**Background**

Small laboratories and pilot lines set semiconductor dies in epoxy in batches too short for an automatic machine. Tweezers are slow and chip the dies. We need a manual epoxy die bonder: a bench machine with which one operator, looking through a stereo microscope, lays a dot of epoxy, picks up a die by vacuum and presses it into the dot.

**Goals**

- Place dies within 0.05 mm, at about 100 an hour.
- Cover a work field of at least 14 x 14 mm, with 12 mm of lift.
- The hand moves no more than 150 mm sideways, fore and aft or upwards, with under 2 N. The tools follow it alike in all directions and stay where it leaves them.
- Dispensing and pick-up happen at the same spot, within 0.1 mm, without moving the work.
- Pressing force on the die can be set from 0.1 to 0.6 N. The size of the dot can be set too.
- Magnification runs from 10 to 35 times, and the microscope swings clear for loading.

**Constraints**

- 100 machines a year; a middle-priced instrument.
- Bench space 550 mm wide and 650 mm deep, without cord and air hose. One person lifts it: 15 kg at most.
- The customer's loose work holder is 60 mm high. It needs a flat seat of at least 150 x 100 mm, which also bears a resting hand, 50 N in all.
- Pick-up tools have a 1.588 mm shank and are 16 mm long. Epoxy comes in 3 cc Luer-lock cartridges with 25 gauge needles.
- The hand control survives 30 N in any direction against its stops.
- Supply: 115 V, 50/60 Hz, through a detachable IEC cord; clean air at 4 bar through G1/8.
- Indoor use at 18 to 28 °C. Epoxy may wet disposable parts only.

**Design reasoning**

**From an unsteady hand to 0.05 mm**

I assume that a supported hand holds a position to about 0.2 mm. To place within 0.05 mm I must reduce its movement by at least four, and I want half the error left for everything else. At 8:1 the hand contributes 0.025 mm. A stroke of 15.9 mm in plan then needs 127 mm of hand, and 14.3 mm of lift needs 114 mm. Both stay under 150 mm.

Three screw-driven slides would be accurate, but with a 0.5 mm pitch a 10 mm move takes 20 turns, and 100 dies an hour leaves 36 s for each. A single lever in a ball pivot reduces sideways and vertical movement, but along its own length it moves the tool 1:1. A pantograph reduces all three directions alike, so I build one.

**The pantograph**

Its fixed point is where a pitch axis and a swing axis cross. From there a main link runs 168 mm to an elbow, and a hand lever runs 224 mm from the elbow to a 32 mm ball. A short link pivots 21 mm along the main link and is 28 mm long to its ball joint. Both pairs divide by eight. A tie bar keeps the levers parallel. An error of 0.05 mm in the 21 mm spacing changes the ratio by only 0.24%, so all bores of the main link are cut in one set-up.

The links are milled 6061, the shafts ground 17-4PH. Each pivot has two flanged ball bearings whose inner rings are clamped, so there is no play to copy to the tool. The elbow is heavily loaded. Lifting the ball with 30 N against its stop gives 30 x 224 / 15 = 448 N on each of two bearings 15 mm apart, against a static rating of 520 N. That is why the elbow is a fork with the lever between its bearings.

**Keeping the tool upright**

I could hang the tools straight on the copying point, but the linkage pitches by up to 25 degrees as the ball rises, and the tools would lean with it. Instead the ball joint only leads three stacked slides on five bought miniature ball rails.

At the stops the joint sees eight times the hand's force, 240 N. I don't want that in the rails. The post above the ball joint passes through an opening in the fixed deck and stops on its sides; a flange and a disc on the post stop it vertically. That spares the rails the force, but not all of its leverage: the deck's edge lies up to 33 mm above the joint, so a sideways stop leaves 240 x 33 N mm, or 7.9 Nm, to the single carriage of the vertical slide.

A weight behind the fixed point evens out the linkage's load on the slide, and an extension spring carries what is left at mid-stroke. I estimate up to 1.5 N out of balance at the ends, and a sprung leaf whose friction holds about 3 N keeps the slide where it is left. The hand feels (3 + 1.5) / 8 = 0.6 N, plus the pivots.

**Two tools, one spot**

Fixed side by side, perhaps 8 mm apart, needle and pick-up tool would need 22 mm of stroke to cover a 14 mm field: 176 mm of hand, which is too much. So both sit on one arm that rolls 35 degrees about a spindle, driven by a spring-return rotary solenoid between two adjustable stop screws. An inductive sensor allows the change only when the tools are about 5 mm above the work.

The arm also tips about a cross axis. At touchdown it lifts off a gilt contact, and that signal steps a small control board: epoxy shot, pick, place. The hand never leaves the ball. A knob sets the shot's time and a regulator its pressure.

The same axis sets the pressing force. A spring of 0.9 N/mm acts 18 mm from the axis and the tip is 118.5 mm away. Screwed down 5 mm it gives 4.5 x 18 / 118.5 = 0.68 N, on top of about 0.05 N left over by the relief spring that carries needle and cartridge. Pushing on after touchdown adds roughly 0.025 N per millimetre, so up to 0.055 N in the 2.2 mm of travel left below work at 60 mm. The tool hoses bear a little on the arm too, so the force has to be set with them in place.

**Seat, cabinet and microscope**

The holder stands on a 10 mm plate, 119 mm deep and 170 to 191 mm wide, on four posts. Its top is 54 mm above the bench. The tips travel from 57.8 to 72.1 mm above it, which suits work at 60 mm.

The base ties everything together. Milled from solid it would start as a 24 kg block, so I sand-cast it in A356 with ribs, drafts and raised pads, and machine only the pads, rim and seats. One pattern is reasonable at 100 a year. Panels and covers are laser-cut from 5052 and, but for the flat front panel, folded, which needs no special tooling. The remaining metal parts are mostly milled or turned; the two focus knobs are printed in nylon.

Microscope, rails, bearings, valves, regulator, gauge, solenoid and the 12 V supply are bought. The microscope zooms from 6.5 to 40 times. It sits on a bridge over the cabinet, from front panel to rear post, and tilts through 37 degrees. A screw locks the tilt by wedging its pin into a vee.

A hand can enter the lever's opening, so the power switch and the inlet have insulating boots. Mains wires run along the top of the cabinet, apart from the 12 V looms.

**Order of assembly**

Board, supply and valves go onto the open base first, with their loom. The pantograph is built aside and screwed down, followed by cross rail, pillars, deck and slides. The tool head, also built aside, is lowered on while every side is open, and its wires and hoses are clipped. Then come the wired front panel, rear panel, mains harness, bridge, covers and platform, and last the microscope. A shim under the stop disc centres the lever's vertical travel between bench and opening.

**Check against the brief**

- Placement within 0.05 mm: to be tested; the hand's share is 0.025 mm.
- 100 dies an hour: to be tested; I expect about 150.
- Field and lift: met, 15.9 x 15.9 mm for 14 x 14 and 14.3 mm for 12, of which 12.1 mm is above work at 60 mm.
- Hand travel: met, 127 mm at most along each axis. Hand force under 2 N and staying put: to be tested.
- Alike in all directions: met by the geometry; the ratio is to be measured on the first machine.
- Both tools at one spot within 0.1 mm: to be tested; stop screws and the needle's clamp adjust it.
- Pressing force: 0.05 to 0.73 N by calculation. The upper end, 0.6 N, is met. The low end, 0.1 N, isn't shown, as the hoses, the emptying cartridge and pushing on all shift it; it needs a gauge, and the relief spring must be chosen by what that reads.
- Dot size: adjustable by time and pressure; its repeatability is to be tested.
- Magnification and swinging clear: met, 6.5 to 40 times for 10 to 35; tilting the microscope up lifts its objective by about 55 mm, to some 195 mm above the seat, or 135 mm above the holder.
- Bench space: met, 481 of 550 mm with the ball at its right-hand end and about 575 of 650 mm with the microscope fully lowered.
- Mass: I estimate 11 to 12.5 kg, under 15 kg; to be weighed.
- Seat: met. Under 50 N the plate sags about 0.01 mm. At its lowest and furthest forward, the contact board under the arm is 57 mm above the plate, so a 60 mm holder must there keep clear of the rear. On a plate 113 mm deep that would leave it the front 95 mm, 5 mm less than the depth asked for. The plate therefore reaches 6 mm further forward, which gives 95 + 6 = 101 mm; its front edge lies 10.5 mm beyond the middle of its front posts.
- Tools, cartridge, cord and air: met by the tool's 1.6 mm bore, the needle holder, the inlet and the filter's thread. The 12 V supply is the version for 115 V, 50/60 Hz.
- 30 N on the ball: missed as yet at two pivots and at the vertical slide, and to be tested once they are mended. The pitch axis bears it. The fixed point takes 240 - 30 = 210 N, 107.5 mm from the far pitch bearing, which puts 210 x 107.5 / 23 = 982 N on the near one. Bearings 19 mm across would be at roughly their whole static rating there, so these are 22 mm across, rated at about 1370 N, and have about 40% in hand. Hand ball, ball joint and fixed point lie on one line, so a slanting push adds nothing to that. The elbow is weaker: in a straight lift its bearings have only 16% in hand. A slanting push into a corner of the travel also loads the tie bar and may just pass their rating, and that of the same ones at the short link's pivot. Both pivots therefore need bearings with a higher static rating before the drawings go out, to be chosen once the worst slanting push is worked out. The main link will grow round them, so the linkage's clearances must be checked again. The model doesn't have these changes yet: its main link and the bearings at these two pivots are still the old ones. The vertical slide's 7.9 Nm is slightly more than the 7.4 Nm or so that a carriage of its size stands at rest, so it needs a stronger carriage, or side stops nearer the ball joint; neither is drawn.
- Temperature: to be tested, as the epoxy's flow changes with it.
- Epoxy: met, it touches only cartridge and needle.
- Price: not costed. Lapped spacers and hand-set stops will take bench time.

One more weak spot: at its lowest the lever's end is only about 1 mm above the bench, so the bench must be flat. The brief doesn't promise that: either the buyer confirms it, who has still to be asked, or the feet must be taller.

design.py (build123d, millimetres) builds the pieces and their assembly, and ends with product, the parts list, where each made piece names the folder of its shop programs. Its other words: bodies: what moves as one, the first standing still; joins: how the copies of a body hold; joints: a tree, each at 0 in the pose drawn; stops: copies that meet at the end of a range; loops: pins that close a linkage; couples: gears, screws, belts and cables; springs: their two ends; order: each copy with the way it comes from, and how far; show: about six seconds of the product at work; carries: the load of its use; yearly: how many are made in a year; spec: the ratings, loads, sizes and flows of such a product; drives: what moves each axis; tools: tool points with their payload; harnesses: wires and cables with their ends, holds and runs, cut to length. Part 1 of 6:

FILE: design.py
"""Manual epoxy die bonder: an 8:1 hand pantograph moves a needle and a vacuum tool under a stereo microscope."""

import math
from collections import namedtuple

from build123d import *


UP, DOWN, LEFT, RIGHT, FRONT, BACK = (0, 0, 1), (0, 0, -1), (-1, 0, 0), (1, 0, 0), (0, -1, 0), (0, 1, 0)
SIDES = (-1, 1)
CUT = Mode.SUBTRACT

# ---- Standard parts
CLEAR = {2: 2.4, 3: 3.4, 4: 4.5, 5: 5.5}  # clearance holes
COUNTERBORE = {2: 4.2, 3: 6.5, 4: 8, 5: 10}
CAP_HEAD = {2: (3.8, 1.5), 3: (5.5, 2.5), 4: (7, 3), 5: (8.5, 4)}  # ISO 4762: head, key
PITCH = {1.6: 0.35, 2: 0.4, 3: 0.5, 4: 0.7, 5: 0.8, 6: 1, 8: 0.75}  # metric coarse; M8 is fine
RELIEF = {3: (2.2, 1.2), 4: (2.9, 1.5), 5: (3.7, 2), 6: (4.4, 2), 8: (6.9, 1.5)}  # thread undercuts: diameter, width
SUNK_HEAD = 6.72  # ISO 10642 M3
FLAT_POINT = 0.38  # ISO 4026: the radius of the point, as a share of the thread
TAP_DEPTH = {3: 8, 4: 10, 5: 12}  # blind tapped holes
Bearing = namedtuple("Bearing", "bore inner_ring outside width flange flange_t")
BEARING_683, BEARING_684 = Bearing(3, 4.3, 7, 3, 8.1, 0.8), Bearing(4, 5.6, 9, 4, 10.3, 1)  # all five flanged and shielded
BEARING_686, BEARING_696, BEARING_608 = Bearing(6, 8.2, 13, 5, 15, 1.1), Bearing(6, 8.5, 15, 5, 17, 1.2), Bearing(8, 12.1, 22, 7, 25, 1.5)
PRESS, SEAT_PRESS, JOURNAL_PRESS = 0.02, 0.01, 0.005  # interference of a pin, of a bearing in its seat (N7), and of its journal (k5)
JOURNAL_SLIP, SEAT_BOND = 0.01, 0.02  # only one ring of a bearing is pressed: the other is clamped on a slip journal, or bonded in its seat
SPACER_PLAY = 0.1  # in the bore of a spacer between two inner rings
STAY_STUD_LENGTH, LOOM_STUD_LENGTH, WELD_STUD_FLANGE = 16, 10, (5.5, 1)  # ISO 13918 PT, M4
WAY_LENGTH, WAY_HEIGHT, WAY_HOLES, WAY_SEAT = 55, 10, (-20, 20), 3  # miniature profile rail, size 9; the carriage covers its middle hole
CARRIAGE_HOLES = [(along, across) for along in (-5, 5) for across in (-7.5, 7.5)]
WAY_HALF, WAY_EDGE, WAY_PLAY, CARRIAGE_GRIP = 4.5, 1, 0.5, 5.5  # of the rail; the edge that locates it, and room on its other side; plate under a carriage screw's head
CLIP_T, CLIP_SEAT, CLIP_REACH, WASHER_T = 1.2, 2.6, 8, 0.8  # nylon P-clips: band, both legs, and from the screw to the bore's edge
CLIP_PIECES = {3: "Wire clip", 4: "Loom clip", 6: "Cable clip", 7: "Hose clip", 8: "Mains clip"}  # by their bore
CLIP_POST, CLIP_POST_FLATS, CLIP_POST_THREAD, CLIP_SPACER, CLIP_SPACER_D = 40, 7, 8, 15, 8  # an M4 standoff and a plain spacer, which hold a clip clear of its piece
TAG_D, TAG_T, TAG_SLEEVE, TAG_SLEEVE_D, SERRATED_T, SOLDER_TAG_T = 8, 0.8, (7, 17), 4.3, 0.5, 0.5  # DIN 46237 ring terminal M4 and its lock washer; the contact's tag

# ---- Base and platform
BASE_HALF, BASE_DEPTH, BASE_HEIGHT, BASE_WALL, OUTER_DRAFT, DRAFT = 240, 283, 30, 6, 3, 2
BASE_UNDER, FLOOR_Z, PAD_Z, RIB_Z, RIB_T, RIM, CAST_R = 1, 6, 9, 14, 5, 9, 3  # underside, floor, machined pads and ribs of the tray
CROSS_RIB_Y, FRONT_RIB_X, REAR_RIB_X, TONGUE_RIB_HALF, POCKET_R, REAR_STOCK = 182, -92, (-150, 88), 32, 4.5, 4
PAD_D, CLIP_BOSS_D, RAIL_BOSS_HALF, FOOT_BOSS_HALF, POST_BOSS, MANIFOLD_PAD = 15, 14, 12, 8.5, (18, 9.5), (40, 32)
BASE_CORNER_R, TONGUE_ROOT_R, TONGUE_TIP_R = 5, 10, 17
TONGUE_X, TONGUE_ROOT, TONGUE_TIP, TONGUE_Y = -27.5, 107, 97.5, -118  # middle, half widths, front
NOTCH_X, NOTCH_SILL, NOTCH_TOP = (108, 218), 7, 74  # the hand lever's opening
PLATFORM_TOP, PLATFORM_T, PLATFORM_Y, PLATFORM_HALF = 54, 10, (-106, 13), (85, 95.5)
PLATFORM_POSTS = [(TONGUE_X + side * half, y) for half, y in ((80, -95.5), (90, 9)) for side in SIDES]
PLATFORM_HOLE, PLATFORM_HOLE_D, PLATFORM_CHAMFER, PLATFORM_SINK = (43, 5), 9.5, 0.8, 2.2
POST_HEIGHT = PLATFORM_TOP - PLATFORM_T - BASE_HEIGHT
Pillar = namedtuple("Pillar", "d stud stud_length tap tap_depth")
POST_SIZES = Pillar(7, 4, 7, 2, 7)
FOOT_D, FOOT_HEIGHT = 12, 3
FEET = [*[(side * 195, y) for side in SIDES for y in (46, 258)], *PLATFORM_POSTS[:2]]

# ---- Cabinet
CENTRE_X = -6.5  # of window, tool arm, bridge and microscope
CABINET_HALF, CABINET_TOP, COVER_T, COVER_BEND = 235.5, 181, 2.5, 4
INNER_HALF, INNER_TOP = CABINET_HALF - COVER_T, CABINET_TOP - COVER_T
PANEL_HALF = INNER_HALF - 0.3
COVER_SIDE = [(7, BASE_HEIGHT), (287, BASE_HEIGHT), (287, CABINET_TOP), (55, CABINET_TOP), (55, INNER_TOP - COVER_BEND), (7, 66, 20)]
COVER_SCREW_Y, COVER_SCREW_Z, LUG_T, LUG_HALF, LUG_TOP = (115, 240), 40, 8.5, 9, 48
RAIL_Y, RAIL_HEAD_Y, RAIL_SCREW_X, RAIL_GRIP, RAIL_HOLE = (13.5, 29.5), 26, (-205, -60, 90, 226), 8, (-113, 65.5)
RAIL_MIDDLE = sum(RAIL_Y) / 2
PANEL_FOOT, PANEL_LEAN, PANEL_T, PANEL_HEIGHT, PANEL_GROOVE = (20, 84.5), 22, 3, 101, 4
RAIL_CHANNEL = [(RAIL_Y[1], 44), (RAIL_Y[0] + 6, 44), (RAIL_Y[0] + 4, 46), (RAIL_Y[0] + 4, 55), (RAIL_Y[0] + 6, 57), (RAIL_HEAD_Y, 57)]
RAIL_SECTION = [(RAIL_Y[0], BASE_HEIGHT), (RAIL_Y[1], BASE_HEIGHT), *RAIL_CHANNEL, (RAIL_HEAD_Y, PANEL_FOOT[1]), PANEL_FOOT, (16.5, 82.5), (RAIL_Y[0], NOTCH_TOP)]
PANEL = Location((0, *PANEL_FOOT), (90 - PANEL_LEAN, 0, 0))  # x across, y up the panel, z out of its face
WINDOW_SIZE, WINDOW_UP, WINDOW_R = (68.5, 59.5), 48, 5
LAMPS_AT = [(-191.5, 83.5), (-117.5, 83.5), (212, 70.5)]  # epoxy, chip, power
TOGGLE_ROW, TOGGLE_PITCH = (178, 22), 34
TOGGLES_AT = [(TOGGLE_ROW[0] + k * TOGGLE_PITCH, TOGGLE_ROW[1]) for k in (-1, 0, 1)]  # air, bypass, power
AIR_BUSH, SWITCH_BUSH, SMALL_BUSH, BUSH_PLAY = 10, 12, 6, 0.2  # threads of the panel parts
TIMER_AT, JACK_AT, GAUGE_AT, NAMEPLATE_AT = (-152, 39.5), (-51.5, 81.5), (77.5, 70.5), (147, 86.5)
TOGGLE_THROW, TOGGLE_PIVOT = 13, 1
TICKS, TICK_R, TICK_LENGTH, TICK_W, TICK_DEPTH, TIMER_INDEX_R = 10, 8, 2.5, 0.5, 0.3, 12
NAMEPLATE_SIZE, NAMEPLATE_T, NAMEPLATE_RIM, NAMEPLATE_RECESS = (88, 13.5), 2.5, 1.2, 0.5
GAUGE_BEZEL, GAUGE_CASE, GAUGE_DIAL, DIAL_T = 41, 38, 34, 0.6
DIAL_SCREWS, DIAL_SCREW = [(side * 3, -8.5) for side in SIDES], (1.6, 3)  # thread and length
REAR_T, REAR_FOOT, REAR_FLANGE, REAR_NOTCH, REAR_SCREW_X, REAR_SCREW_Z = 1.5, 6, 16, 5, (-205, -90, 80, 205), 18
REAR_Y = BASE_DEPTH + REAR_T
INLET_AT, FILTER_AT, REGULATOR_AT = (-75, 60), (195, 110), (140, 85)  # x, z on the rear panel
INLET_CUT_OUT, INLET_SCREW_HALF, BULKHEAD_D = (27.5, 32, 2), 20, 16  # IEC 60320 C14 inlet with fuse, and the air parts' thread
VENTS_AT, VENT_PITCH, VENT_COUNT, VENT_SIZE = (60, 105), (9, 50), (8, 2), (40, 3)

# ---- Bridge
BRIDGE_HALF, BRIDGE_TOP, BRIDGE_END, BRIDGE_SCREW_Y, BRIDGE_SINK = 14.5, 192, 298, (275, 292), 4.5
COVER_PLAY, COVER_LAP, COVER_LAP_FRONT = 0.3, 3, 63  # of the covers under the bridge
BRIDGE_UNDER = CABINET_TOP + COVER_PLAY
RAMP_FOOT, RAMP_ANGLE, RAMP_LENGTH, BRIDGE_THROAT, TAB_TOP = 130, 19, 84, (48.5, 205), 116
BRACKET_SOLE, BRACKET_BACK, BRACKET_STOP_Y = (37, 144), [(99, 212, 8), (97, 224, 10), (36, 272.5, 2)], (-14, -39)  # up the ramp; y, z and radius; along the focus arm
RAMP_SCREWS, RAMP_GRIP = (52, 70), 15
TAB_T, TAB_FOOT, TAB_ROUND, TAB_SCREW_UP, TAB_SCREW_HALF, TAB_GRIP = 9.5, 85, 2.5, 93.5, 8.5, 7
REAR_POST_HEAD, REAR_POST_SCREW_HALF, REAR_POST_GRIP = (268, 168), 8, 6  # y and z where the head ends
NUT_PLATE_SIZE, TAB_DOWEL = (50, 12, 6), (5, 14)
STAY_X, STAY_W, STAY_T, STAY_FOOT, STAY_TOP = 227.5, 9, 10, 58, 86  # a stay behind each end of the front panel; z of its foot, and its top up the panel
STAY_SCREW_Z, STAY_STUD_UP, STAY_SINK = (63, 74), (44, 80), 7.8  # a countersink clears each stud's weld

RATIO = 8  # the ball sweeps 127 x 127 x 114, and the links clear the cabinet in every corner of that
KING = Vector(30, 82, 50)  # the pantograph's fixed point, where pitch and swing axes cross
MAIN_LENGTH, LEVER_LENGTH, TAIL_LENGTH, MAIN_HEADING, LEVER_HEADING = 168, 224, 24, 17, -99
LEVER_Z, LEVER_W, LEVER_T, LINK_W, LINK_T, LINK_GAP = 36, 9, 6, 14, 9, 1  # the tie bar and the hubs are measured over their bearings
MAIN_TAIL, MAIN_W, MAIN_Z, MAIN_HUB_D, TIE_WAIST, WAIST_R, LEVER_EYE = 16, 7, (BEARING_696.flange_t, 11), 19, 5, 8, 15
ELBOW_Z, ELBOW_THROAT, ELBOW_TAPER, MAIN_UNDER, MAIN_STEP = (-13, 7), 19, 34, -6, (40, 50)  # the fork, over its bearings; the main link steps down to it
HUB_LENGTH, YOKE_HALF, YOKE_ARM_T, YOKE_CHEEK, YOKE_ROOT = 22, 9, 9, (-80, -70), 3
LINK_Z = LEVER_Z + LEVER_T + LINK_GAP
LEVER_TAPER, LEVER_END_W, LEVER_END_T, HAND_BALL_D, HAND_BALL_Z, HAND_BALL_FLAT = 100, 7, 3, 32, 57, 13
MAIN_WAY, LEVER_WAY = (Vector(RIGHT).rotate(Axis.Z, turn) for turn in (MAIN_HEADING, LEVER_HEADING))
ELBOW = Vector(KING.X, KING.Y) + MAIN_WAY * MAIN_LENGTH  # the hand lever's pivot
TIE_LENGTH = MAIN_LENGTH - MAIN_LENGTH / RATIO
KNEE = ELBOW - MAIN_WAY * TIE_LENGTH  # the short link's pivot
PIVOTS = [ELBOW, KNEE, ELBOW - LEVER_WAY * TAIL_LENGTH, KNEE - LEVER_WAY * TAIL_LENGTH]
JOINT = KNEE + LEVER_WAY * (LEVER_LENGTH / RATIO) + Vector(0, 0, KING.Z + (HAND_BALL_Z - KING.Z) / RATIO)  # the ball joint
JOINT_BALL_D, BALL_HOLE, STUD_SEAT, STUD_SHANK, STUD_COLLAR, STUD_NECK = 6, 2.5, LEVER_Z + LEVER_T - JOINT.Z, 4, 2.5, 3.7
SOCKET_D, SOCKET_Z, SOCKET_THREAD, SOCKET_THREAD_DEPTH, SOCKET_BORE, SOCKET_THROAT, SOCKET_MOUTH = 11, (-2.5, 15), 8, 10.5, 6.1, 5, 6.2
PLUNGER_Z, JOINT_SPRING_LENGTH, JOINT_POST_D, JOINT_POST_FOOT, JOINT_POST_BORE, JOINT_POST_TAP = (1.5, 7.2), 8.8, 10, 7.5, 5, (4, 11)
STOP_DISC_D, STOP_DISC_T, STOP_DISC_RIM = 28, 3, 1  # the post's flange and its disc end the Z travel on the deck's two faces
STROKE_SHIM = (14, 3, 0.5)  # outside, wall and thickness; chosen in steps of 0.1 so that the lever ends as far from the bench as from the top of its notch
SOCKET_FLATS, JOINT_POST_FLATS = (9, 6), (8, 6)  # spanner size and length
JOINT_POST_SHOULDER = SOCKET_Z[1] + STROKE_SHIM[2] + STOP_DISC_T
PEDESTAL_LENGTH, PEDESTAL_HALF, PEDESTAL_SOLE_HALF, PEDESTAL_SCREW_HALF, PEDESTAL_FOOT = 30, 14, 28.5, 22.5, 8
PITCH_SHAFT = (BEARING_608, YOKE_CHEEK[1] - YOKE_CHEEK[0] + LINK_GAP + PEDESTAL_LENGTH, 6, 8)  # bearing, length from head to nut, thread and its length
KING_PIN = (BEARING_686, HUB_LENGTH + LINK_GAP + MAIN_Z[1], 5, 7)
KNEE_SHAFT = (BEARING_696, HUB_LENGTH + LINK_GAP + LEVER_T, 5, 3.5)
ELBOW_SHAFT = (BEARING_696, ELBOW_Z[1] - ELBOW_Z[0] + LINK_GAP, 5, 3.5)
PIVOT_SHAFT = (BEARING_684, LINK_T + LINK_GAP + LEVER_T, 3, 3.5)
SHAFT_BAR, SHAFT_HEAD, SHAFT_LEAD, SHAFT_SLOT = 13, 2.5, 0.4, (1.2, 1)
PEDESTAL_X = KING.X + YOKE_CHEEK[0] - LINK_GAP - PEDESTAL_LENGTH / 2
WEIGHT_D, WEIGHT_LENGTH, WEIGHT_THREAD, WEIGHT_OUT, BALANCE_ROD, BALANCE_Z, BALANCE_NUT_T = 36, 38, 10, 25, 55, 7, 2.2

X_RANGE, Y_RANGE, Z_RANGE = (-7.2, 8.7), (-14.9, 1), (-4.7, 9.6)
DECK_Z, DECK_T, PLATE_T = 79, 8, 7
FRONT_PILLAR, PILLAR_X, PILLAR_Y, PILLAR_SIZES, PILLAR_FLATS = (74, 39), (-52, 68), 204, Pillar(10, 6, 8, 5, 13), (8, 12)
PILLARS = [FRONT_PILLAR, *[(x, PILLAR_Y) for x in PILLAR_X]]
DECK_BLOCK, DECK_MARGIN, DECK_SPLAY, DECK_OPENING, OPENING_R, GATE_R = 16, 10, 14, ((-36, 44), (94, 152)), 6, 4.5
DECK_SCREWS = [*PILLARS, (RAIL_HOLE[0] + DECK_BLOCK / 2, RAIL_HEAD_Y + DECK_BLOCK / 2)]
X_WAY_Y, X_PLATE_Y = (43, 170), (31.5, 183)
X_TONGUE_HALF, X_TONGUE_ROOT, X_OPENING = 10, 62, ((-20, 20), (90, 112))
X_WAY_Z = DECK_Z + DECK_T - WAY_EDGE
X_PLATE_Z = X_WAY_Z + WAY_HEIGHT
Y_WAY_X, Y_WAY_Y, Y_WAY_Z, Y_CARRIAGE_Y = (-20, 20), 151.5, X_PLATE_Z + PLATE_T - WAY_EDGE, 154
Y_BRACKET_Z, Y_BRACKET_HEEL, STAGE_HALF, BRACKET_ROOT = Y_WAY_Z + WAY_HEIGHT, 169, 30, 2
UPRIGHT_Y, UPRIGHT_TOP, Z_WAY_Z, Z_CARRIAGE_Z = (133, 142), 175, 139.5, 137
Z_WAY_Y = UPRIGHT_Y[0] + WAY_EDGE
Z_PLATE_Y, Z_PLATE_TOP, Z_PLATE_SCREW_HALF = (Z_WAY_Y - WAY_HEIGHT - 8, Z_WAY_Y - WAY_HEIGHT), 152, 8
LIFT_X, LIFT_Y, LIFT_Z = 15, (Z_PLATE_Y[1] + UPRIGHT_Y[0]) / 2, (119, 171.5)  # the lift spring and its anchors
ANCHOR_D, ANCHOR_NECK, ANCHOR_GROOVE, ANCHOR_STUD, ANCHOR_TOP, ANCHOR_SLOT = 4, 2.5, (3.9, 5.1), 6, 7.5, (0.6, 1)
UPRIGHT_TAPS = [*[(0, Z_WAY_Z + along) for along in WAY_HOLES], (LIFT_X, LIFT_Z[1])]
LEAF_X, LEAF_Y, LEAF_Z, LEAF_GAP = 13, sum(UPRIGHT_Y) / 2, (117, 136.5), 1  # a leaf rubs on each axis
LEAF_LEGS, LEAF_BEND, LEAF_R = (-4, 8, 11), 6.2, 2  # heel and knee from the screws, and the bent leg
Leaf = namedtuple("Leaf", "thickness width screws")
DRAG_LEAF, BRAKE_LEAF = Leaf(0.4, 7, (0,)), Leaf(0.6, 16, (-4, 4))  # for X and Y, and for Z
LEAF_TAPS = [LEAF_Z[0], *[LEAF_Z[1] + across for across in BRAKE_LEAF.screws]]
SENSOR_AT, SENSOR_D, SENSOR_LENGTH, SENSOR_GAP, SENSOR_NUT = (-19, Z_PLATE_TOP + 3), 8, 30, 1, (13, 4)  # the Z plate's top covers it once the tools are 5 above the work

# ---- Tool head, with x from CENTRE_X
SUPPORT_Z, SUPPORT_T, SUPPORT_FRONT, SUPPORT_HALF, SUPPORT_WIDE_Y, SUPPORT_NECK = 110.5, 5, 28, 19, (60, 88), (13, 96)
SUPPORT_TOP = SUPPORT_Z + SUPPORT_T
CONTACT_BOARD_X, CONTACT_BOARD_Y, CONTACT_BOARD_T, CONTACT_STRIP_T = (-6, 8.5), (10.5, 113), 3, 0.5
CONTACT_BOARD_SCREWS = [(-1, 54), (-1, 102)]
ROCK_Y, ROCK_Z, ROCKER_HALF, ROCKER_Y, ROCKER_Z, ROCKER_CHAMFER = 73, 125, 9, (47, 92), (120.5, 141.5), 0.6
SHIM_T, CHEEK_T, CHEEK_HALF, CHEEK_CROWN, CHEEK_SCREW_HALF = 0.5, 7, 11, 6, 7
ROCKER_BOSS_Y, ROCKER_FLOOR, ROCKER_FLANGE, ROCKER_R, FORCE_LUG_HALF = 64, -6, 3, 2.2, 4
CHEEK_X = ROCKER_HALF + SHIM_T + BEARING_683.flange_t
FORCE_AT, FORCE_SEAT, FORCE_SPRING_LENGTH, FORCE_ROD, FORCE_ROD_TOP = (16.5, 55), 123.5, 11, 35, 142
OVERTRAVEL, HEEL_AT, HEEL_SCREW_LENGTH = 3, (-10, 90), 8  # degrees that the arm lifts until the rocker's heel meets a screw
HEEL_STOP_Z = ROCKER_Z[0] - (HEEL_AT[1] + 3 * FLAT_POINT - ROCK_Y) * math.tan(math.radians(OVERTRAVEL))
SPINDLE_Z, CONTACT_BLOCK_Y, CONTACT_BLOCK_LEFT, CONTACT_BLOCK_TOP, CONTACT_WALL, SLEEVE_D = 136, (9.5, 17.5), -7.5, 5, 3.5, 9
SLEEVE_BORE, SLEEVE_SPIGOTS, SLEEVE_PRESS, SPINDLE_SOCKET, SPINDLE_END = 4, (4.8, 12), 0.03, 12, 76
ARM_END, COUPLING_Y = CONTACT_BLOCK_Y[0] - BEARING_683.flange_t - SHIM_T, (ROCKER_BOSS_Y + BEARING_683.flange_t + SHIM_T, 88.5)
COUPLING_D, COUPLING_SCREW_Y, SOLENOID_D, SOLENOID_LENGTH, SOLENOID_SCREW_HALF, SOLENOID_PULL = 8, 71, 25, 16, 8.5, 0.7  # the armature pulls in as it turns
DRIVE_PIN, DRIVE_PIN_Y, DRIVE_SLOT, DRIVE_BORE = (1.5, 8), 86.5, (1.6, 4), (3.5, 6)  # the solenoid's cross pin floats in the coupling's slot
INDEX_Y, INDEX_PIN_D, INDEX_PIN_LENGTH, INDEX_PIN_REACH = 80, 2, 16, 12.5  # the coupling's cross pin swings between two stop screws
INDEX_SLOT_W, INDEX_SLOT_HALF, INDEX_SCREW_Z, INDEX_SCREW_LENGTH, INDEX_KEY_HOLE = 5, 2.7, 127, 5, 2.5
SPINDLE_D, SPINDLE_TAIL_D = BEARING_683.bore + JOURNAL_PRESS, BEARING_683.bore - 0.03
ARM_HALF, ARM_Z, ARM_SLOT_Y, ARM_SLOT_DEPTH, ARM_HOLE_Y = 3, (-3.5, 3), (-37, -35), 1.2, -29.5
NOSE_Y, NOSE_HALF, NOSE_FOOT, NOSE_SOLE_HALF, HOOD_Z = (-50, -38.5), 6.8, -6.8, 3.2, 0
TOOL_Y, TOOL_SEAT, TOOL_SCREW_R, TOOL_SCREW, CHANGEOVER = -45.5, 3.5, 5.2, (1.6, 3), 35
TOOL_D, TOOL_LENGTH, TOOL_BORE = 1.588, 16, 1.6  # bond tool, 1/16 inch shank
FEED_AT, FEED_TUBE = (5.1, -2.4), (1.6, 0.3, 9)  # x and z of the vacuum tube; its diameter, wall and length
FEED_SOCKET, FEED_BORE = (1.65, 2.5), (1, NOSE_Y[1] - TOOL_Y + 0.2)  # diameter and depth
GALLERY_D, PLUG_D, PLUG_SINK, TOOL_VENT, VENT_END = 1.55, 1.588, 0.8, 0.8, 2.4  # a vent leads from the tool's seat to the vacuum gallery
GALLERY_MOUTH, GALLERY_LENGTH = Vector(NOSE_HALF, TOOL_Y, -1.9), 5.2
NOSE_HOLE = (1.5, 2)  # diameter and depth
NEEDLE_D, NEEDLE_BORE, NEEDLE_LENGTH, NEEDLE_HUB_D, NEEDLE_HUB_LENGTH = 0.5, 0.25, 12.7, 5.5, 17.5  # 25 G x 1/2 inch
LUER_MOUTH, LUER_TAPER, LUER_DEPTH, LUER_LUGS = 4.3, 0.06, 9, (7.8, 1)  # ISO 80369-7 female Luer lock, for the cartridge
NEEDLE_LEAN, NEEDLE_TURN = 45, 30  # from upright, and from straight back towards the left: the cartridge passes beside the arm and under the focus mount
HOLDER_SIDE, HOLDER_X, HOLDER_BORE, HOLDER_SCREW = 8, (-7, 10), 5.6, (3, 4)
CONTACT_D, CONTACT_HOLE, CONTACT_LENGTH, CONTACT_KNOB_D, CONTACT_LEAN, CONTACT_FREE, CONTACT_CLAMP, CONTACT_SEAT = 2, 2.05, 34, 5.5, 12, 10.5, 14.5, 20
CONTACT_AT = Vector(6.3, sum(CONTACT_BLOCK_Y) / 2, SUPPORT_TOP + CONTACT_BOARD_T + CONTACT_STRIP_T + CONTACT_D / 2)  # centre of the pin's round tip

# ---- Focus mount and microscope: y along the focus arm and z along the optical axis, from the tilt pin
TILT_AT, TILT_DRAWN, TILT_RANGE, TILT_WORKING = Vector(CENTRE_X, 11, 287), 6, (0, 37), 26.5
MOUNT = Location(TILT_AT, (TILT_DRAWN, 0, 0))
COLUMN_D, COLUMN_FOOT, COLUMN_SCREW_Z, TILT_PIN_D, TILT_PIN_PLAY, TILT_SCREW_HALF = 20, 240, 247, 10, 0.03, 14.5
COLUMN_NECK, COLUMN_GROOVE, COLUMN_TOP, COLUMN_SLANT, SWIVEL, TILT_FLAT, TILT_FLAT_W = 17, 5.2, 8, 12.5, 24, 3.5, 5
VEE_ANGLE, VEE_RADII = 30, (5.05, 4.7)  # the lock wedges the tilt pin into a vee in the post, whose flanks press two to four times as hard as the screw
LOCK_THREAD, LOCK_SCREW_LENGTH, LOCK_NUT, LOCK_TAP_DEPTH = 6, 14, (10, 3), 9
LOCK_R, LOCK_SHOULDER, LOCK_LEVER_Y, LOCK_LEVER_SHANK, LOCK_LEVER_HOLE = 6.25, 14.6, 22, 5, 10.5
LOCK_FREE, LOCK_SWING = 90, 222  # degrees that free the tilt, and until the lever meets the bracket
LOCK_OGIVE, LOCK_END, LOCK_END_R, LOCK_LEVER_D, LOCK_LEVER_LENGTH = 29, 36, 3, (6.5, 5), 51
FOCUS_HALF, FOCUS_Y, FOCUS_Z, FOCUS_RANGE = 18.5, (-82, 12), (-22, 11), (-20, 15)
PINION_Y, PINION_Z, MODULE, PINION_TEETH, PINION_W, BUSH_BORE, BUSH_SEAT = -42.5, -9, 0.5, 20, 8, 6, 12
PITCH_R = MODULE * PINION_TEETH / 2
DOVETAIL_Y, DOVETAIL_WAIST, DOVETAIL_ANGLE, DOVETAIL_PLAY, SLIDE_Z = (-59, -65), 7.5, 60, 0.02, (-37, 49.5)
WAIST_PLAY = 0.2  # only the dovetail's flanks and floor guide the slide
FORK_PLAY, FORK_LEAN = 0.1, Vector(DOWN).rotate(Axis.X, -TILT_RANGE[1] - 1)
RACK_Z, RACK_SCREW_Z, RACK_GRIP, STOP_SCREW_Y, STOP_SCREW_Z, SLIDE_LUG_HALF = (-29, 31), (-20, 22), 7, -77, (-16, 3), 3.5
GIB_W, GIB_T, GIB_ROOM, GIB_DIMPLE = 6.5, 2.5, 3.2, 3.1  # a greased strip on the right flank, and how much wider the groove is there
GIB_SCREW_AT, GIB_SCREW_Z, GIB_SCREW_LENGTH = (10.5, -63), (-17.5, -5.5, 6.5), 8  # x and y of the screws' points
KNOB_X, KNOB_LENGTH, KNOB_D, KNOB_SCREW, KNOB_BORE, KNOB_INSERT = FOCUS_HALF + 0.5, 35, (30, 33.5), 7, 18, 10
WAVE_WASHER, WAVE_T, WAVE_HEIGHT, WAVE_BORE = (21.4, 25.6), 0.25, 1.4, 26  # the focus brake in each knob
WAVE_SINK = FOCUS_HALF + WAVE_HEIGHT - KNOB_X
KNOB_DOME, KNOB_FLUTES, KNOB_FLUTE_D, KNOB_FLUTE_Z = 1.5, 20, 1.5, (3, 30)
PINION_END, JOURNAL_D, BACKLASH, RACK_HALF = KNOB_X + 16, BUSH_BORE - 0.04, 0.05, 3
PINION_CHAMFER, PINION_FLAT, PINION_FLAT_W = 0.4, 2.5, 6
ADAPTER_HALF, ADAPTER_Y, ADAPTER_TOP, ADAPTER_SCREW_Y, SCOPE_SCREW_Z = 18, (-89.5, -82.5), 59.5, (-56, -69.5), (-8, 16)
ADAPTER_FOOT, ADAPTER_TAIL_Y, ADAPTER_TAIL_R, ADAPTER_ROUND, ADAPTER_CHAMFER, ADAPTER_SINK, SCOPE_GRIP = -20, (-61, -35), 20, 1, 0.5, 3.5, 2.5
OPTIC_Y, SCOPE_R, SCOPE_Z = -133.5, 38.5, (-37, -25, -1, 46.5)  # foot of objective, nose, body and head
ZOOM_Y, ZOOM_Z, ZOOM_X, ZOOM_KNOB = -122, 2, 40, 19
BEAM_HALF, BEAM_D, DRUM_D, HEAD_SPIGOT = 12, 12, 28, (61, 8)  # the two light paths
HEAD_TOP, HEAD_LEDGE, EYE_HALF, EYE_ROOT, EYE_SCREW, SCOOP_D, SCOOP_AT = 96, 66, 29.5, (-148, 86.5), 68.5, 24, (0, -27, 75.5)
HEAD_ROWS = {SCOPE_Z[3] + 0.5: [(0, 41), (24, 34), (35.5, 18.5), *[polar(SCOPE_R, angle) for angle in (0, -24, -46, -68, -90)]],
             HEAD_LEDGE: [(0, 37), (25, 32), (37.5, 18.5), (42, -1), (39.5, -17.5), (29.5, -30.5), (15.5, -38), (0, -40.5)],
             HEAD_TOP: [(0, 23), (28, 23), (37, 18.5), (42.5, -1), (46, -19), (36, -33), (18, -40), (0, -42)]}  # half outlines about the optical axis

# ---- Air and electrics
SUPPLY_AT, SUPPLY_SCREW_HALF, SUPPLY_GRIP, TERMINAL_X, TERMINAL_Z, TERMINAL_PITCH = (15, 237), 27.5, 4, 32, 16, 7.62
SUPPLY_SCREWS = [(SUPPLY_AT[0] + side * SUPPLY_SCREW_HALF, SUPPLY_AT[1]) for side in SIDES]
BOARD_AT, BOARD_SIZE, BOARD_T, BOARD_CORNER, BOARD_MARGIN, STANDOFF = (-155, 110), (100, 70), 1.6, 2, 5, 10
BOARD_HOLES = [(x * (BOARD_SIZE[0] / 2 - BOARD_MARGIN), y * (BOARD_SIZE[1] / 2 - BOARD_MARGIN)) for x in SIDES for y in SIDES]
BOARD_POSTS = [(BOARD_AT[0] + x, BOARD_AT[1] + y) for x, y in BOARD_HOLES]
MANIFOLD_AT, MANIFOLD_SIZE, VALVE_HALF, VALVE_OUTLET_R, PORT_Z, MANIFOLD_SCREW_HALF, MANIFOLD_GRIP = (140, 238), (70, 30, 16), 20, 7, 7, 9, 5
PANEL_EARTH_AT, FRONT_EARTH_AT, COVER_EARTH_AT = (-120, 70), (-180, 45), (265, 70)
EARTH_PADS = [(x, 235) for x in (-100, -125, -75)]  # for the inlet, the rear panel and the supply
BASE_EARTHS = [*EARTH_PADS, FEET[0], FEET[1], FEET[3]]  # and for the front panel and each cover: one wire to a screw
ROUND_PADS = [(FRONT_PILLAR[0], FRONT_PILLAR[1] + 2), *PILLARS[1:], *BOARD_POSTS, *SUPPLY_SCREWS, *FEET[:4], *EARTH_PADS]  # the first keeps clear of the front wall
INLET_TABS, INLET_BODY, INLET_TAB_END = {"L": (-7, 3), "PE": (0, 7), "N": (7, 3)}, (27, 31.5, 24), 32
SWITCH_BODY, SWITCH_TAB_PITCH, SWITCH_TAB_END = (19, 24, 18), (10.5, 12), PANEL_T + 24
BOOT_T, BOOT_ROOM, BOOT_TAPER, BOOT_NECK = 1, 14, 14, 5  # wall; and past the tabs the lengths of the receptacles' room, taper and neck
INLET_BOOT_BORE, SWITCH_BOOT_BORE = 7, 8
HOSE_SIZE, TOOL_HOSE_SIZE, PORT_DEPTH, PASSAGE_D = (3.2, 1.6), (3, 1.5), 6.5, 2
ELBOW_LEAN = 30  # the manifold's two rear elbows lean inwards, so that their hoses pass between the valves
AIR_CAP_D, AIR_CAP_AT, AIR_CAP_HEADING = 20, (100, -16), 18

# ---- Wiring
Header = namedtuple("Header", "series at turn parts")  # on the control board; the parts that hang on it, with their nets, from pin 1 onward
HEADERS = {
    "J1": Header("VH", (-31, 28), 0, {"supply": ("GND", "SUPPLY")}),
    "J2": Header("XH", (19, -29), 0, {"power lamp": ("GND", "+12V"), "epoxy lamp": ("EPOXY_LAMP", "+12V"), "timer": ("TIMING", "POT"),
                                      "chip lamp": ("CHIP_LAMP", "+12V"), "bypass": ("BYPASS", "+12V"), "jack": ("FOOT", "GND")}),
    "J3": Header("XH", (44, -13), 90, {"contact tag": ("GND",), "contact strip": ("CONTACT",), "empty": (None,), "solenoid": ("SOLENOID", "+12V")}),
    "J4": Header("XH", (27, 29), 0, {"dispense valve": ("DISPENSE_VALVE", "+12V"), "vacuum valve": ("VACUUM_VALVE", "+12V")}),
    "J5": Header("XH", (8, 29), 0, {"sensor": ("GND", "SENSOR", "+12V")}),
}
BASE_CLIPS = {"rib 1": (REAR_RIB_X[0], 4), "rib 2": (FRONT_RIB_X, 6), "rib 3": (0, 4), "rib 4": (REAR_RIB_X[1], 4), "rib 5": (135, 3)}  # x on the cross rib, and bore
BASE_CLIP_SCREWS = [(x, CROSS_RIB_Y) for x, _ in BASE_CLIPS.values()]
RISER_X, RISER_UP, LOOM_X, LOOM_UP, LOOM_END = -124, (20, 56), (-75, 40, 110), 83, (160, 72)  # studs on the front panel's back
PANEL_CLIPS = {**{f"riser {n}": (RISER_X, up, LEFT, 6) for n, up in enumerate(RISER_UP, 1)}, **{f"top {n}": (x, LOOM_UP, BACK, 4) for n, x in enumerate(LOOM_X, 1)},
               "top end": (*LOOM_END, FRONT, 4)}  # stud, the side of the loop, and bore
MAINS_RISER, MAINS_X, MAINS_Z = (-44, 118), (25, 110, 202), 162  # screws in the rear panel
MAINS_CLIPS = {"rear 1": (*MAINS_RISER, (1, 0, -1)), **{f"rear {n}": (x, MAINS_Z, DOWN) for n, x in enumerate(MAINS_X, 2)}}  # screw, and the side of the loop
DECK_SIDES = [x + side * DECK_MARGIN for side, x in zip(SIDES, PILLAR_X)]
DECK_EDGE_TAPS = {"wires": (DECK_SIDES[0], 145), "air": (DECK_SIDES[1], 156), "hoses": (DECK_SIDES[1], 180)}
DECK_CLIP, UPRIGHT_CLIP, Z_PLATE_CLIP_X, Z_PLATE_CLIP_Z = (-50, 180), (8, 145.5), (-23, 15), 146  # screws; on the stages with x from CENTRE_X
SUPPORT_CLIP_X, ROCKER_CLIP = 33, (55, 127)  # screws of the tool hoses' last clips
DECK_CLIP_TURN, SUPPORT_CLIP_TURN, ROCKER_CLIP_FALL = 120, 175, 55  # where the first two loops lie from their screws, and how steeply the hose leaves the third
BASE_TAG_TURNS, CONTACT_TAG_TURN = (-90, 90, 0, 0, -120, -60), -45  # each tag points the way that its wire goes


# ---- Features and places
def aim(at, way):
    """The place whose z axis points along way."""
    return Plane(Vector(at), z_dir=Vector(way)).location


def block(x, y, z, mode=Mode.ADD):
    """A box between two values on each axis."""
    with Locations((min(x), min(y), min(z))):
        Box(abs(x[1] - x[0]), abs(y[1] - y[0]), abs(z[1] - z[0]), align=Align.MIN, mode=mode)


def boss(d, at, way, length, mode=Mode.ADD):
    with Locations(aim(at, way)):
        Cylinder(d / 2, length, align=(Align.CENTER, Align.CENTER, Align.MIN), mode=mode)


def drill(d, at, way, depth):
    boss(d, at, way, depth, CUT)


def counterbore(size, seat, way, grip, depth):
    """A cap screw's hole: grip long from the head's seat along way, and depth for the head behind it."""
    drill(CLEAR[size], seat, way, grip)
    drill(COUNTERBORE[size], seat, -Vector(way), depth)


def countersink(at, way, depth):
    """The hole of an M3 countersunk screw."""
    with Locations(aim(at, -Vector(way))):
        CounterSinkHole(CLEAR[3] / 2, SUNK_HEAD / 2, depth, 90)


def outline(points, plane=Plane.XY):
    """A sketch through corners (u, v), or (u, v, radius) where they are round."""
    with BuildSketch(plane) as sketch:
        Polygon(*[p[:2] for p in points], align=None)
        for u, v, radius in (p for p in points if len(p) == 3):
            fillet(sketch.vertices().sort_by_distance((u, v, 0))[0], radius)
    return sketch.sketch


def corners(sketch):
    """The vertices at which a sketch's edges meet at an angle."""
    def ways(vertex):
        return [edge % end for edge in sketch.edges() for end in (0, 1) if (edge @ end - Vector(vertex)).length < 0.001]

    return [vertex for vertex in sketch.vertices() if Vector.cross(*ways(vertex)).length > 0.1]


def prism(sketch, rise, mode, taper):
    """A level sketch, extruded up or down, and drafted."""
    solids = [Solid.extrude(face, (0, 0, rise)) for face in sketch.faces()]
    parting = Plane(sketch.faces()[0].center(), z_dir=(0, 0, rise))
    add([solid.draft(solid.faces() - solid.faces().filter_by(Plane.XY), parting, taper) if taper else solid for solid in solids], mode=mode)


def plan(points, z, mode=Mode.ADD, taper=0):
    """An outline in x and y, extruded from z[0] to z[1]."""
    prism(outline(points, Plane.XY.offset(z[0])), z[1] - z[0], mode, taper)


def profile(points, x, mode=Mode.ADD):
    """An outline in y and z, extruded from x[0] to x[1]."""
    extrude(outline(points, Plane.YZ.offset(x[0])), x[1] - x[0], dir=RIGHT, mode=mode)


def elevation(points, y, mode=Mode.ADD):
    """An outline in x and z, extruded from y[0] to y[1]."""
    extrude(outline(points, Plane.XZ.offset(-y[0])), y[1] - y[0], dir=BACK, mode=mode)


def turned(points, mode=Mode.ADD):
    """An outline in radius and z, revolved about z."""
    revolve(outline(points, Plane.XZ), Axis.Z, mode=mode)


def relief(size, shoulder):
    """The undercut of a thread that lies below a shoulder on the z axis."""
    neck, width = RELIEF[size]
    turned([(neck / 2, shoulder - width), (size / 2, shoulder - width), (size / 2, shoulder), (neck / 2, shoulder)], CUT)


def driver_slot(top, width, depth):
    """Along x, in a head on the z axis."""
    block((-10, 10), (-width / 2, width / 2), (top - depth, top), CUT)


def hexagon(flats, z, mode=Mode.ADD):
    plan([polar(flats / math.sqrt(3), 60 * k) for k in range(6)], z, mode)


def spanner_flats(size, length, end, way):
    """Two flats on a round piece, from a height on the z axis, upwards or downwards."""
    for side in SIDES:
        block((side * size / 2, side * size), (-size, size), (end, end + way * length), CUT)


def slot(width, start, end, way, depth, mode=CUT):
    """A round-ended slot between two centres."""
    start, end = Vector(start), Vector(end)
    with BuildSketch(Plane((start + end) / 2, x_dir=end - start, z_dir=way)) as sketch:
        SlotCenterToCenter((end - start).length, width)
    extrude(sketch.sketch, depth, dir=way, mode=mode)


def flutes(count, d, start, end):
    """Round grooves about z, each from (radius, z) to (radius, z)."""
    way = Vector(end[0] - start[0], 0, end[1] - start[1])
    with Locations(*[Rot(0, 0, 360 * (k + 0.5) / count) * aim((start[0], 0, start[1]), way) for k in range(count)]):
        Cylinder(d / 2, way.length, align=(Align.CENTER, Align.CENTER, Align.MIN), mode=CUT)


def bearing_seat(bearing, at, way, length, fit=-SEAT_PRESS):
    """One bore for a pair of bearings, whose flanges locate it both ways."""
    drill(bearing.outside + fit, at, way, length)


def around(middle, half):
    return middle - half, middle + half


def span(origin, ends, margin):
    """Two ends, counted from an origin and moved apart by a margin each."""
    return [origin + end + side * margin for side, end in zip(SIDES, ends)]


def oblong(u, v, radius):
    return [(u[0], v[0], radius), (u[1], v[0], radius), (u[1], v[1], radius), (u[0], v[1], radius)]


def symmetric(half):
    """A whole outline from its right half."""
    return [*half, *[(-p[0], *p[1:]) for p in reversed(half) if abs(p[0]) > 1e-6]]


def polar(radius, degrees):
    return radius * math.cos(math.radians(degrees)), radius * math.sin(math.radians(degrees))


def point(frame, *at):
    return (frame * Pos(*at)).position


def heading(frame, way):
    return point(frame, *way) - frame.position


def panel_yz(up, out):
    """y and z of a point that lies so far up the front panel and so far out of its face."""
    return tuple(point(PANEL, 0, up, out))[1:]


def ramp_yz(along, above=0):
    """y and z of a point so far up the bridge's ramp."""
    run, rise = polar(1, RAMP_ANGLE)
    return RAMP_FOOT - along * run + above * rise, BRIDGE_TOP + along * rise + above * run


def spoke(radius, degrees, y=0):
    """A point about the spindle, its angle counted from straight down towards +x."""
    down, across = polar(radius, degrees)
    return Vector(across, y, -down)


PANEL_OUT, PANEL_UP = heading(PANEL, UP), heading(PANEL, BACK)
MOUNT_UP, MOUNT_BACK = heading(MOUNT, UP), heading(MOUNT, BACK)
RAMP_UP = Vector(0, *polar(1, 90 - RAMP_ANGLE))
CONTACT_WAY = Vector(0, 0, 1).rotate(Axis.Y, CONTACT_LEAN)
INDEX_WAY = spoke(1, CHANGEOVER / 2)  # of the cross pin, with the needle down
INDEX_STOP_X = ((SPINDLE_Z - INDEX_SCREW_Z + 3 * FLAT_POINT) * INDEX_WAY.X + INDEX_PIN_D / 2) / -INDEX_WAY.Z  # where a stop screw's point meets it
NEEDLE_WAY = Vector(UP).rotate(Axis.X, -NEEDLE_LEAN).rotate(Axis.Z, NEEDLE_TURN)
NEEDLE_TIP = Vector(0, TOOL_Y, polar(NEEDLE_D / 2, NEEDLE_LEAN)[1] - TOOL_SEAT - TOOL_LENGTH)  # its lower rim lands where the pick-up tool does, and leaves the bore open
HOLDER_REACH = polar(ARM_HOLE_Y - TOOL_Y, NEEDLE_TURN)  # from the tip to the holder's screw: along the needle in plan, and across it
HOLDER = Location(NEEDLE_TIP + NEEDLE_WAY * HOLDER_REACH[0] / polar(1, NEEDLE_LEAN)[1], (0, 0, NEEDLE_TURN))  # on the arm
GIB = Location((DOVETAIL_WAIST + DOVETAIL_PLAY, DOVETAIL_Y[1], 0), (0, 0, DOVETAIL_ANGLE - 90))  # on the focus arm: y up the right flank, x into the arm
CONTACT_TIP = CONTACT_AT - Vector(0, 0, SPINDLE_Z)
LOCK_WAY = Vector(BACK).rotate(Axis.X, COLUMN_SLANT)

# ---- Base and platform
def base_casting():
    """A ribbed tray."""
    def tongue(inset, root, tip):
        left = [(TONGUE_X - TONGUE_ROOT + inset, inset, root), (TONGUE_X - TONGUE_TIP + inset, TONGUE_Y + inset, tip)]
        return left + [(2 * TONGUE_X - x, y, radius) for x, y, radius in reversed(left)]

    def rib(x, y):
        add(outline([(x[0], y[0]), (x[1], y[0]), (x[1], y[1]), (x[0], y[1])]), mode=CUT)

    def level(z):
        return casting.faces().filter_by(Plane.XY).filter_by_position(Axis.Z, z - 0.01, z + 0.01)

    def feet(z):
        return [edge for face in level(z) for foot in face.inner_wires() if foot.length < BASE_HALF for edge in foot.edges()]

    tray_half, tray_back, roof = BASE_HALF - RIM, BASE_DEPTH - RIM, BASE_HEIGHT - BASE_WALL
    hollow_end, hollow_back, lug_face = TONGUE_X + TONGUE_ROOT - BASE_WALL, RAIL_Y[1] - BASE_WALL, INNER_HALF - LUG_T
    lugs = [(side, y - LUG_HALF, y + LUG_HALF) for side in SIDES for y in COVER_SCREW_Y]
    with BuildSketch(Plane.XY.offset(BASE_HEIGHT)) as tray:
        add(outline(oblong((-tray_half, tray_half), (RAIL_Y[1], tray_back), 8)))
        for side, front, back in lugs:
            rib(sorted((side * (lug_face - CAST_R), side * BASE_HALF)), (front - POCKET_R, back + POCKET_R))
        rib(around(CENTRE_X, POST_BOSS[0]), (tray_back - POST_BOSS[1], BASE_DEPTH))
        fillet(corners(tray.sketch_local), POCKET_R)
    with BuildSketch(Plane.XY.offset(BASE_UNDER)) as hollows:
        add(outline([(-tray_half, BASE_WALL, BASE_CORNER_R), *tongue(BASE_WALL, TONGUE_ROOT_R, TONGUE_ROOT_R)[:-1],
                     (hollow_end, hollow_back, BASE_CORNER_R), (-tray_half, hollow_back, BASE_CORNER_R)]))
        for x in RAIL_SCREW_X[:2]:
            rib(around(x, RAIL_BOSS_HALF), (0, RAIL_Y[1]))
        for side in SIDES:
            rib(around(TONGUE_X + side * TONGUE_RIB_HALF, RIB_T / 2), (TONGUE_Y, RAIL_Y[1]))
        for side, (x, y) in zip(SIDES, FEET[4:]):
            rib(sorted((x - side * FOOT_BOSS_HALF, TONGUE_X + side * TONGUE_ROOT)), (TONGUE_Y, y + FOOT_BOSS_HALF))
        fillet(corners(hollows.sketch_local), POCKET_R)
    with BuildSketch(Plane.XY.offset(FLOOR_Z)) as ribs:
        with Locations((0, CROSS_RIB_Y)):
            Rectangle(2 * INNER_HALF, RIB_T)
        for x, end in ((FRONT_RIB_X, RAIL_Y[1] - 2), *[(x, tray_back + 2) for x in REAR_RIB_X]):
            with Locations((x, (CROSS_RIB_Y + end) / 2)):
                Rectangle(RIB_T, abs(CROSS_RIB_Y - end))
        with Locations(*BASE_CLIP_SCREWS):
            Circle(CLIP_BOSS_D / 2)
        fillet([corner for corner in corners(ribs.sketch_local) if tray.sketch_local.face().is_inside(corner)], POCKET_R)
    with BuildSketch(Plane.XY.offset(FLOOR_Z)) as pads:
        with Locations(*ROUND_PADS):
            Circle(PAD_D / 2)
        with Locations((PEDESTAL_X, KING.Y)):
            RectangleRounded(PEDESTAL_LENGTH + 4, 2 * PEDESTAL_SOLE_HALF + 4, CAST_R)
        with Locations(MANIFOLD_AT):
            RectangleRounded(*MANIFOLD_PAD, CAST_R)
    with BuildPart() as casting:
        plan([(-BASE_HALF, 0, BASE_CORNER_R), *tongue(0, TONGUE_ROOT_R, TONGUE_TIP_R), (BASE_HALF, 0, BASE_CORNER_R), *symmetric([(BASE_HALF, BASE_DEPTH + REAR_STOCK, BASE_CORNER_R)])],
             (BASE_UNDER, BASE_HEIGHT), taper=OUTER_DRAFT)
        fillet(level(BASE_HEIGHT).edges(), CAST_R)
        prism(tray.sketch, FLOOR_Z - BASE_HEIGHT, CUT, DRAFT)
        prism(hollows.sketch, roof - BASE_UNDER, CUT, DRAFT)
        prism(ribs.sketch, RIB_Z - FLOOR_Z, Mode.ADD, DRAFT)
        fillet([edge for edge in casting.edges(Select.NEW) if edge.center().Z > FLOOR_Z + 1] + level(FLOOR_Z).edges() + level(roof).edges(), CAST_R)
        for side, front, back in lugs:
            plan([(side * lug_face, front, 3), (side * CABINET_HALF, front), (side * CABINET_HALF, back), (side * lug_face, back, 3)][::side], (BASE_HEIGHT, LUG_TOP), taper=DRAFT)
        fillet(level(LUG_TOP).edges(), 2)
        fillet([edge for edge in feet(BASE_HEIGHT) if abs(edge.center().X) < INNER_HALF], 2.5)
        prism(pads.sketch, PAD_Z - FLOOR_Z, Mode.ADD, DRAFT)
        fillet(feet(FLOOR_Z), 2.5)
        elevation([(NOTCH_X[0], BASE_HEIGHT), (NOTCH_X[0] + 1, NOTCH_SILL, CAST_R), (NOTCH_X[1] - 1, NOTCH_SILL, CAST_R), (NOTCH_X[1], BASE_HEIGHT)], (-1, RAIL_Y[1] + 7), CUT)
    return casting.part


def make_base():
    pedestal = [(PEDESTAL_X, KING.Y + side * PEDESTAL_SCREW_HALF) for side in SIDES]
    manifold = [(MANIFOLD_AT[0], MANIFOLD_AT[1] + side * MANIFOLD_SCREW_HALF) for side in SIDES]
    with BuildPart() as base:
        add(base_casting())
        block((-BASE_HALF, BASE_HALF), (BASE_DEPTH, BASE_DEPTH + 5), (0, BASE_HEIGHT), CUT)  # the rear panel's seat
        for side in SIDES:
            block((side * INNER_HALF, side * BASE_HALF), (0, BASE_DEPTH), (BASE_HEIGHT, CABINET_TOP), CUT)  # the cover's seats
            with Locations(*[(side * INNER_HALF, y) for y in COVER_SCREW_Y]):
                drill(4, (0, 0, COVER_SCREW_Z), (-side, 0, 0), TAP_DEPTH[4])
            drill(5, (CENTRE_X + side * REAR_POST_SCREW_HALF, BASE_DEPTH, REAR_SCREW_Z), FRONT, 19)
        for size, places in ((6, PILLARS), (5, pedestal), (4, [*manifold, *BASE_CLIP_SCREWS, *BASE_EARTHS]), (3, BOARD_POSTS)):
            with Locations(*places):
                drill(size, (0, 0, 0), UP, RIB_Z)
        with Locations(*SUPPLY_SCREWS):
            counterbore(3, (0, 0, PAD_Z - SUPPLY_GRIP), UP, SUPPLY_GRIP, PAD_Z)
        with Locations(*[(x, RAIL_MIDDLE) for x in RAIL_SCREW_X]):
            counterbore(5, (0, 0, BASE_HEIGHT - RAIL_GRIP), UP, RAIL_GRIP, BASE_HEIGHT)
        with Locations(*PLATFORM_POSTS):
            drill(4, (0, 0, BASE_HEIGHT), DOWN, TAP_DEPTH[4])
        with Locations(*FEET):
            drill(FOOT_D + 1, (0, 0, 0), UP, FOOT_HEIGHT)
        with Locations(*[(x, BASE_DEPTH) for x in REAR_SCREW_X]):
            drill(4, (0, 0, REAR_SCREW_Z), FRONT, 11)
    return base.part


def make_foot():
    with BuildPart() as foot:
        turned([(0, 0), (FOOT_D / 2, 0), (0.42 * FOOT_D, -FOOT_HEIGHT), (0, -FOOT_HEIGHT)])
    return foot.part


def make_platform():
    with BuildPart() as platform:
        plan(symmetric([(PLATFORM_HALF[0], PLATFORM_Y[0], 5), (PLATFORM_HALF[1], PLATFORM_Y[1], 2)]), (0, PLATFORM_T))
        chamfer(platform.edges().group_by(Axis.Z)[-1], PLATFORM_CHAMFER)
        for x, y in PLATFORM_POSTS:
            counterbore(2, (x - TONGUE_X, y, PLATFORM_T - PLATFORM_SINK), DOWN, PLATFORM_T, PLATFORM_SINK)
        drill(PLATFORM_HOLE_D, (PLATFORM_HOLE[0] - TONGUE_X, PLATFORM_HOLE[1], 0), UP, PLATFORM_T)
    return platform.part


def make_pillar(height, d, stud, stud_length, tap, tap_depth):
    """A round spacer with a stud below and a tapped hole above."""
    with BuildPart() as pillar:
        boss(d, (0, 0, 0), UP, height)
        boss(stud, (0, 0, 0), DOWN, stud_length)
        chamfer(pillar.edges().group_by(Axis.Z)[0] + pillar.edges().group_by(Axis.Z)[-1], stud / 8)
        relief(stud, 0)
        drill(tap, (0, 0, height), DOWN, tap_depth)
    return pillar.part


def make_platform_post():
    return make_pillar(POST_HEIGHT, *POST_SIZES)


# ---- Cabinet
def make_cross_rail():
    """Stands on the base's front rim; the front panel stands in its groove."""
    with BuildPart() as rail:
        profile(RAIL_SECTION, (-PANEL_HALF, PANEL_HALF))
        profile([panel_yz(-PANEL_GROOVE, 0), panel_yz(-PANEL_GROOVE, -PANEL_T - 0.2), panel_yz(5, -PANEL_T - 0.2), panel_yz(5, 0)], (-PANEL_HALF, PANEL_HALF), CUT)
        elevation(oblong(NOTCH_X, (0, NOTCH_TOP), 3), (0, RAIL_Y[1]), CUT)
        for x in RAIL_SCREW_X:
            drill(5, (x, RAIL_MIDDLE, BASE_HEIGHT), UP, TAP_DEPTH[5])
        counterbore(5, (RAIL_HOLE[0], RAIL_MIDDLE, RAIL_HOLE[1]), BACK, RAIL_HEAD_Y - RAIL_MIDDLE, RAIL_MIDDLE)
        with Locations(*[(side * STAY_X, RAIL_HEAD_Y, z) for side in SIDES for z in STAY_SCREW_Z]):
            drill(4, (0, 0, 0), FRONT, 9)
    return rail.part


def make_front_panel():
    with BuildPart() as panel:
        plan(symmetric([(PANEL_HALF, -PANEL_GROOVE), (PANEL_HALF, PANEL_HEIGHT, COVER_BEND + 0.5)]), (-PANEL_T, 0))
        with BuildSketch():
            with Locations((CENTRE_X, WINDOW_UP)):
                RectangleRounded(*WINDOW_SIZE, WINDOW_R)
            with Locations(*[(CENTRE_X + side * TAB_SCREW_HALF, TAB_SCREW_UP) for side in SIDES]):
                Circle(CLEAR[2] / 2)
            with Locations((CENTRE_X, TAB_SCREW_UP)):
                Circle(TAB_DOWEL[0] / 2)
            for d, places in ((AIR_BUSH, TOGGLES_AT[:1]), (SWITCH_BUSH, TOGGLES_AT[1:]), (SMALL_BUSH, [*LAMPS_AT, TIMER_AT, JACK_AT]), (GAUGE_CASE + BUSH_PLAY, [GAUGE_AT])):
                with Locations(*places):
                    Circle((d + BUSH_PLAY) / 2)
        extrude(amount=-PANEL_T, mode=CUT)
        with BuildSketch():  # the dispense-time scale and its index
            with Locations(TIMER_AT):
                with PolarLocations(TICK_R, TICKS, 90):
                    Rectangle(TICK_LENGTH, TICK_W)
                with Locations((0, TIMER_INDEX_R)):
                    Rectangle(TICK_W, TICK_LENGTH)
        extrude(amount=-TICK_DEPTH, mode=CUT)
    return panel.part
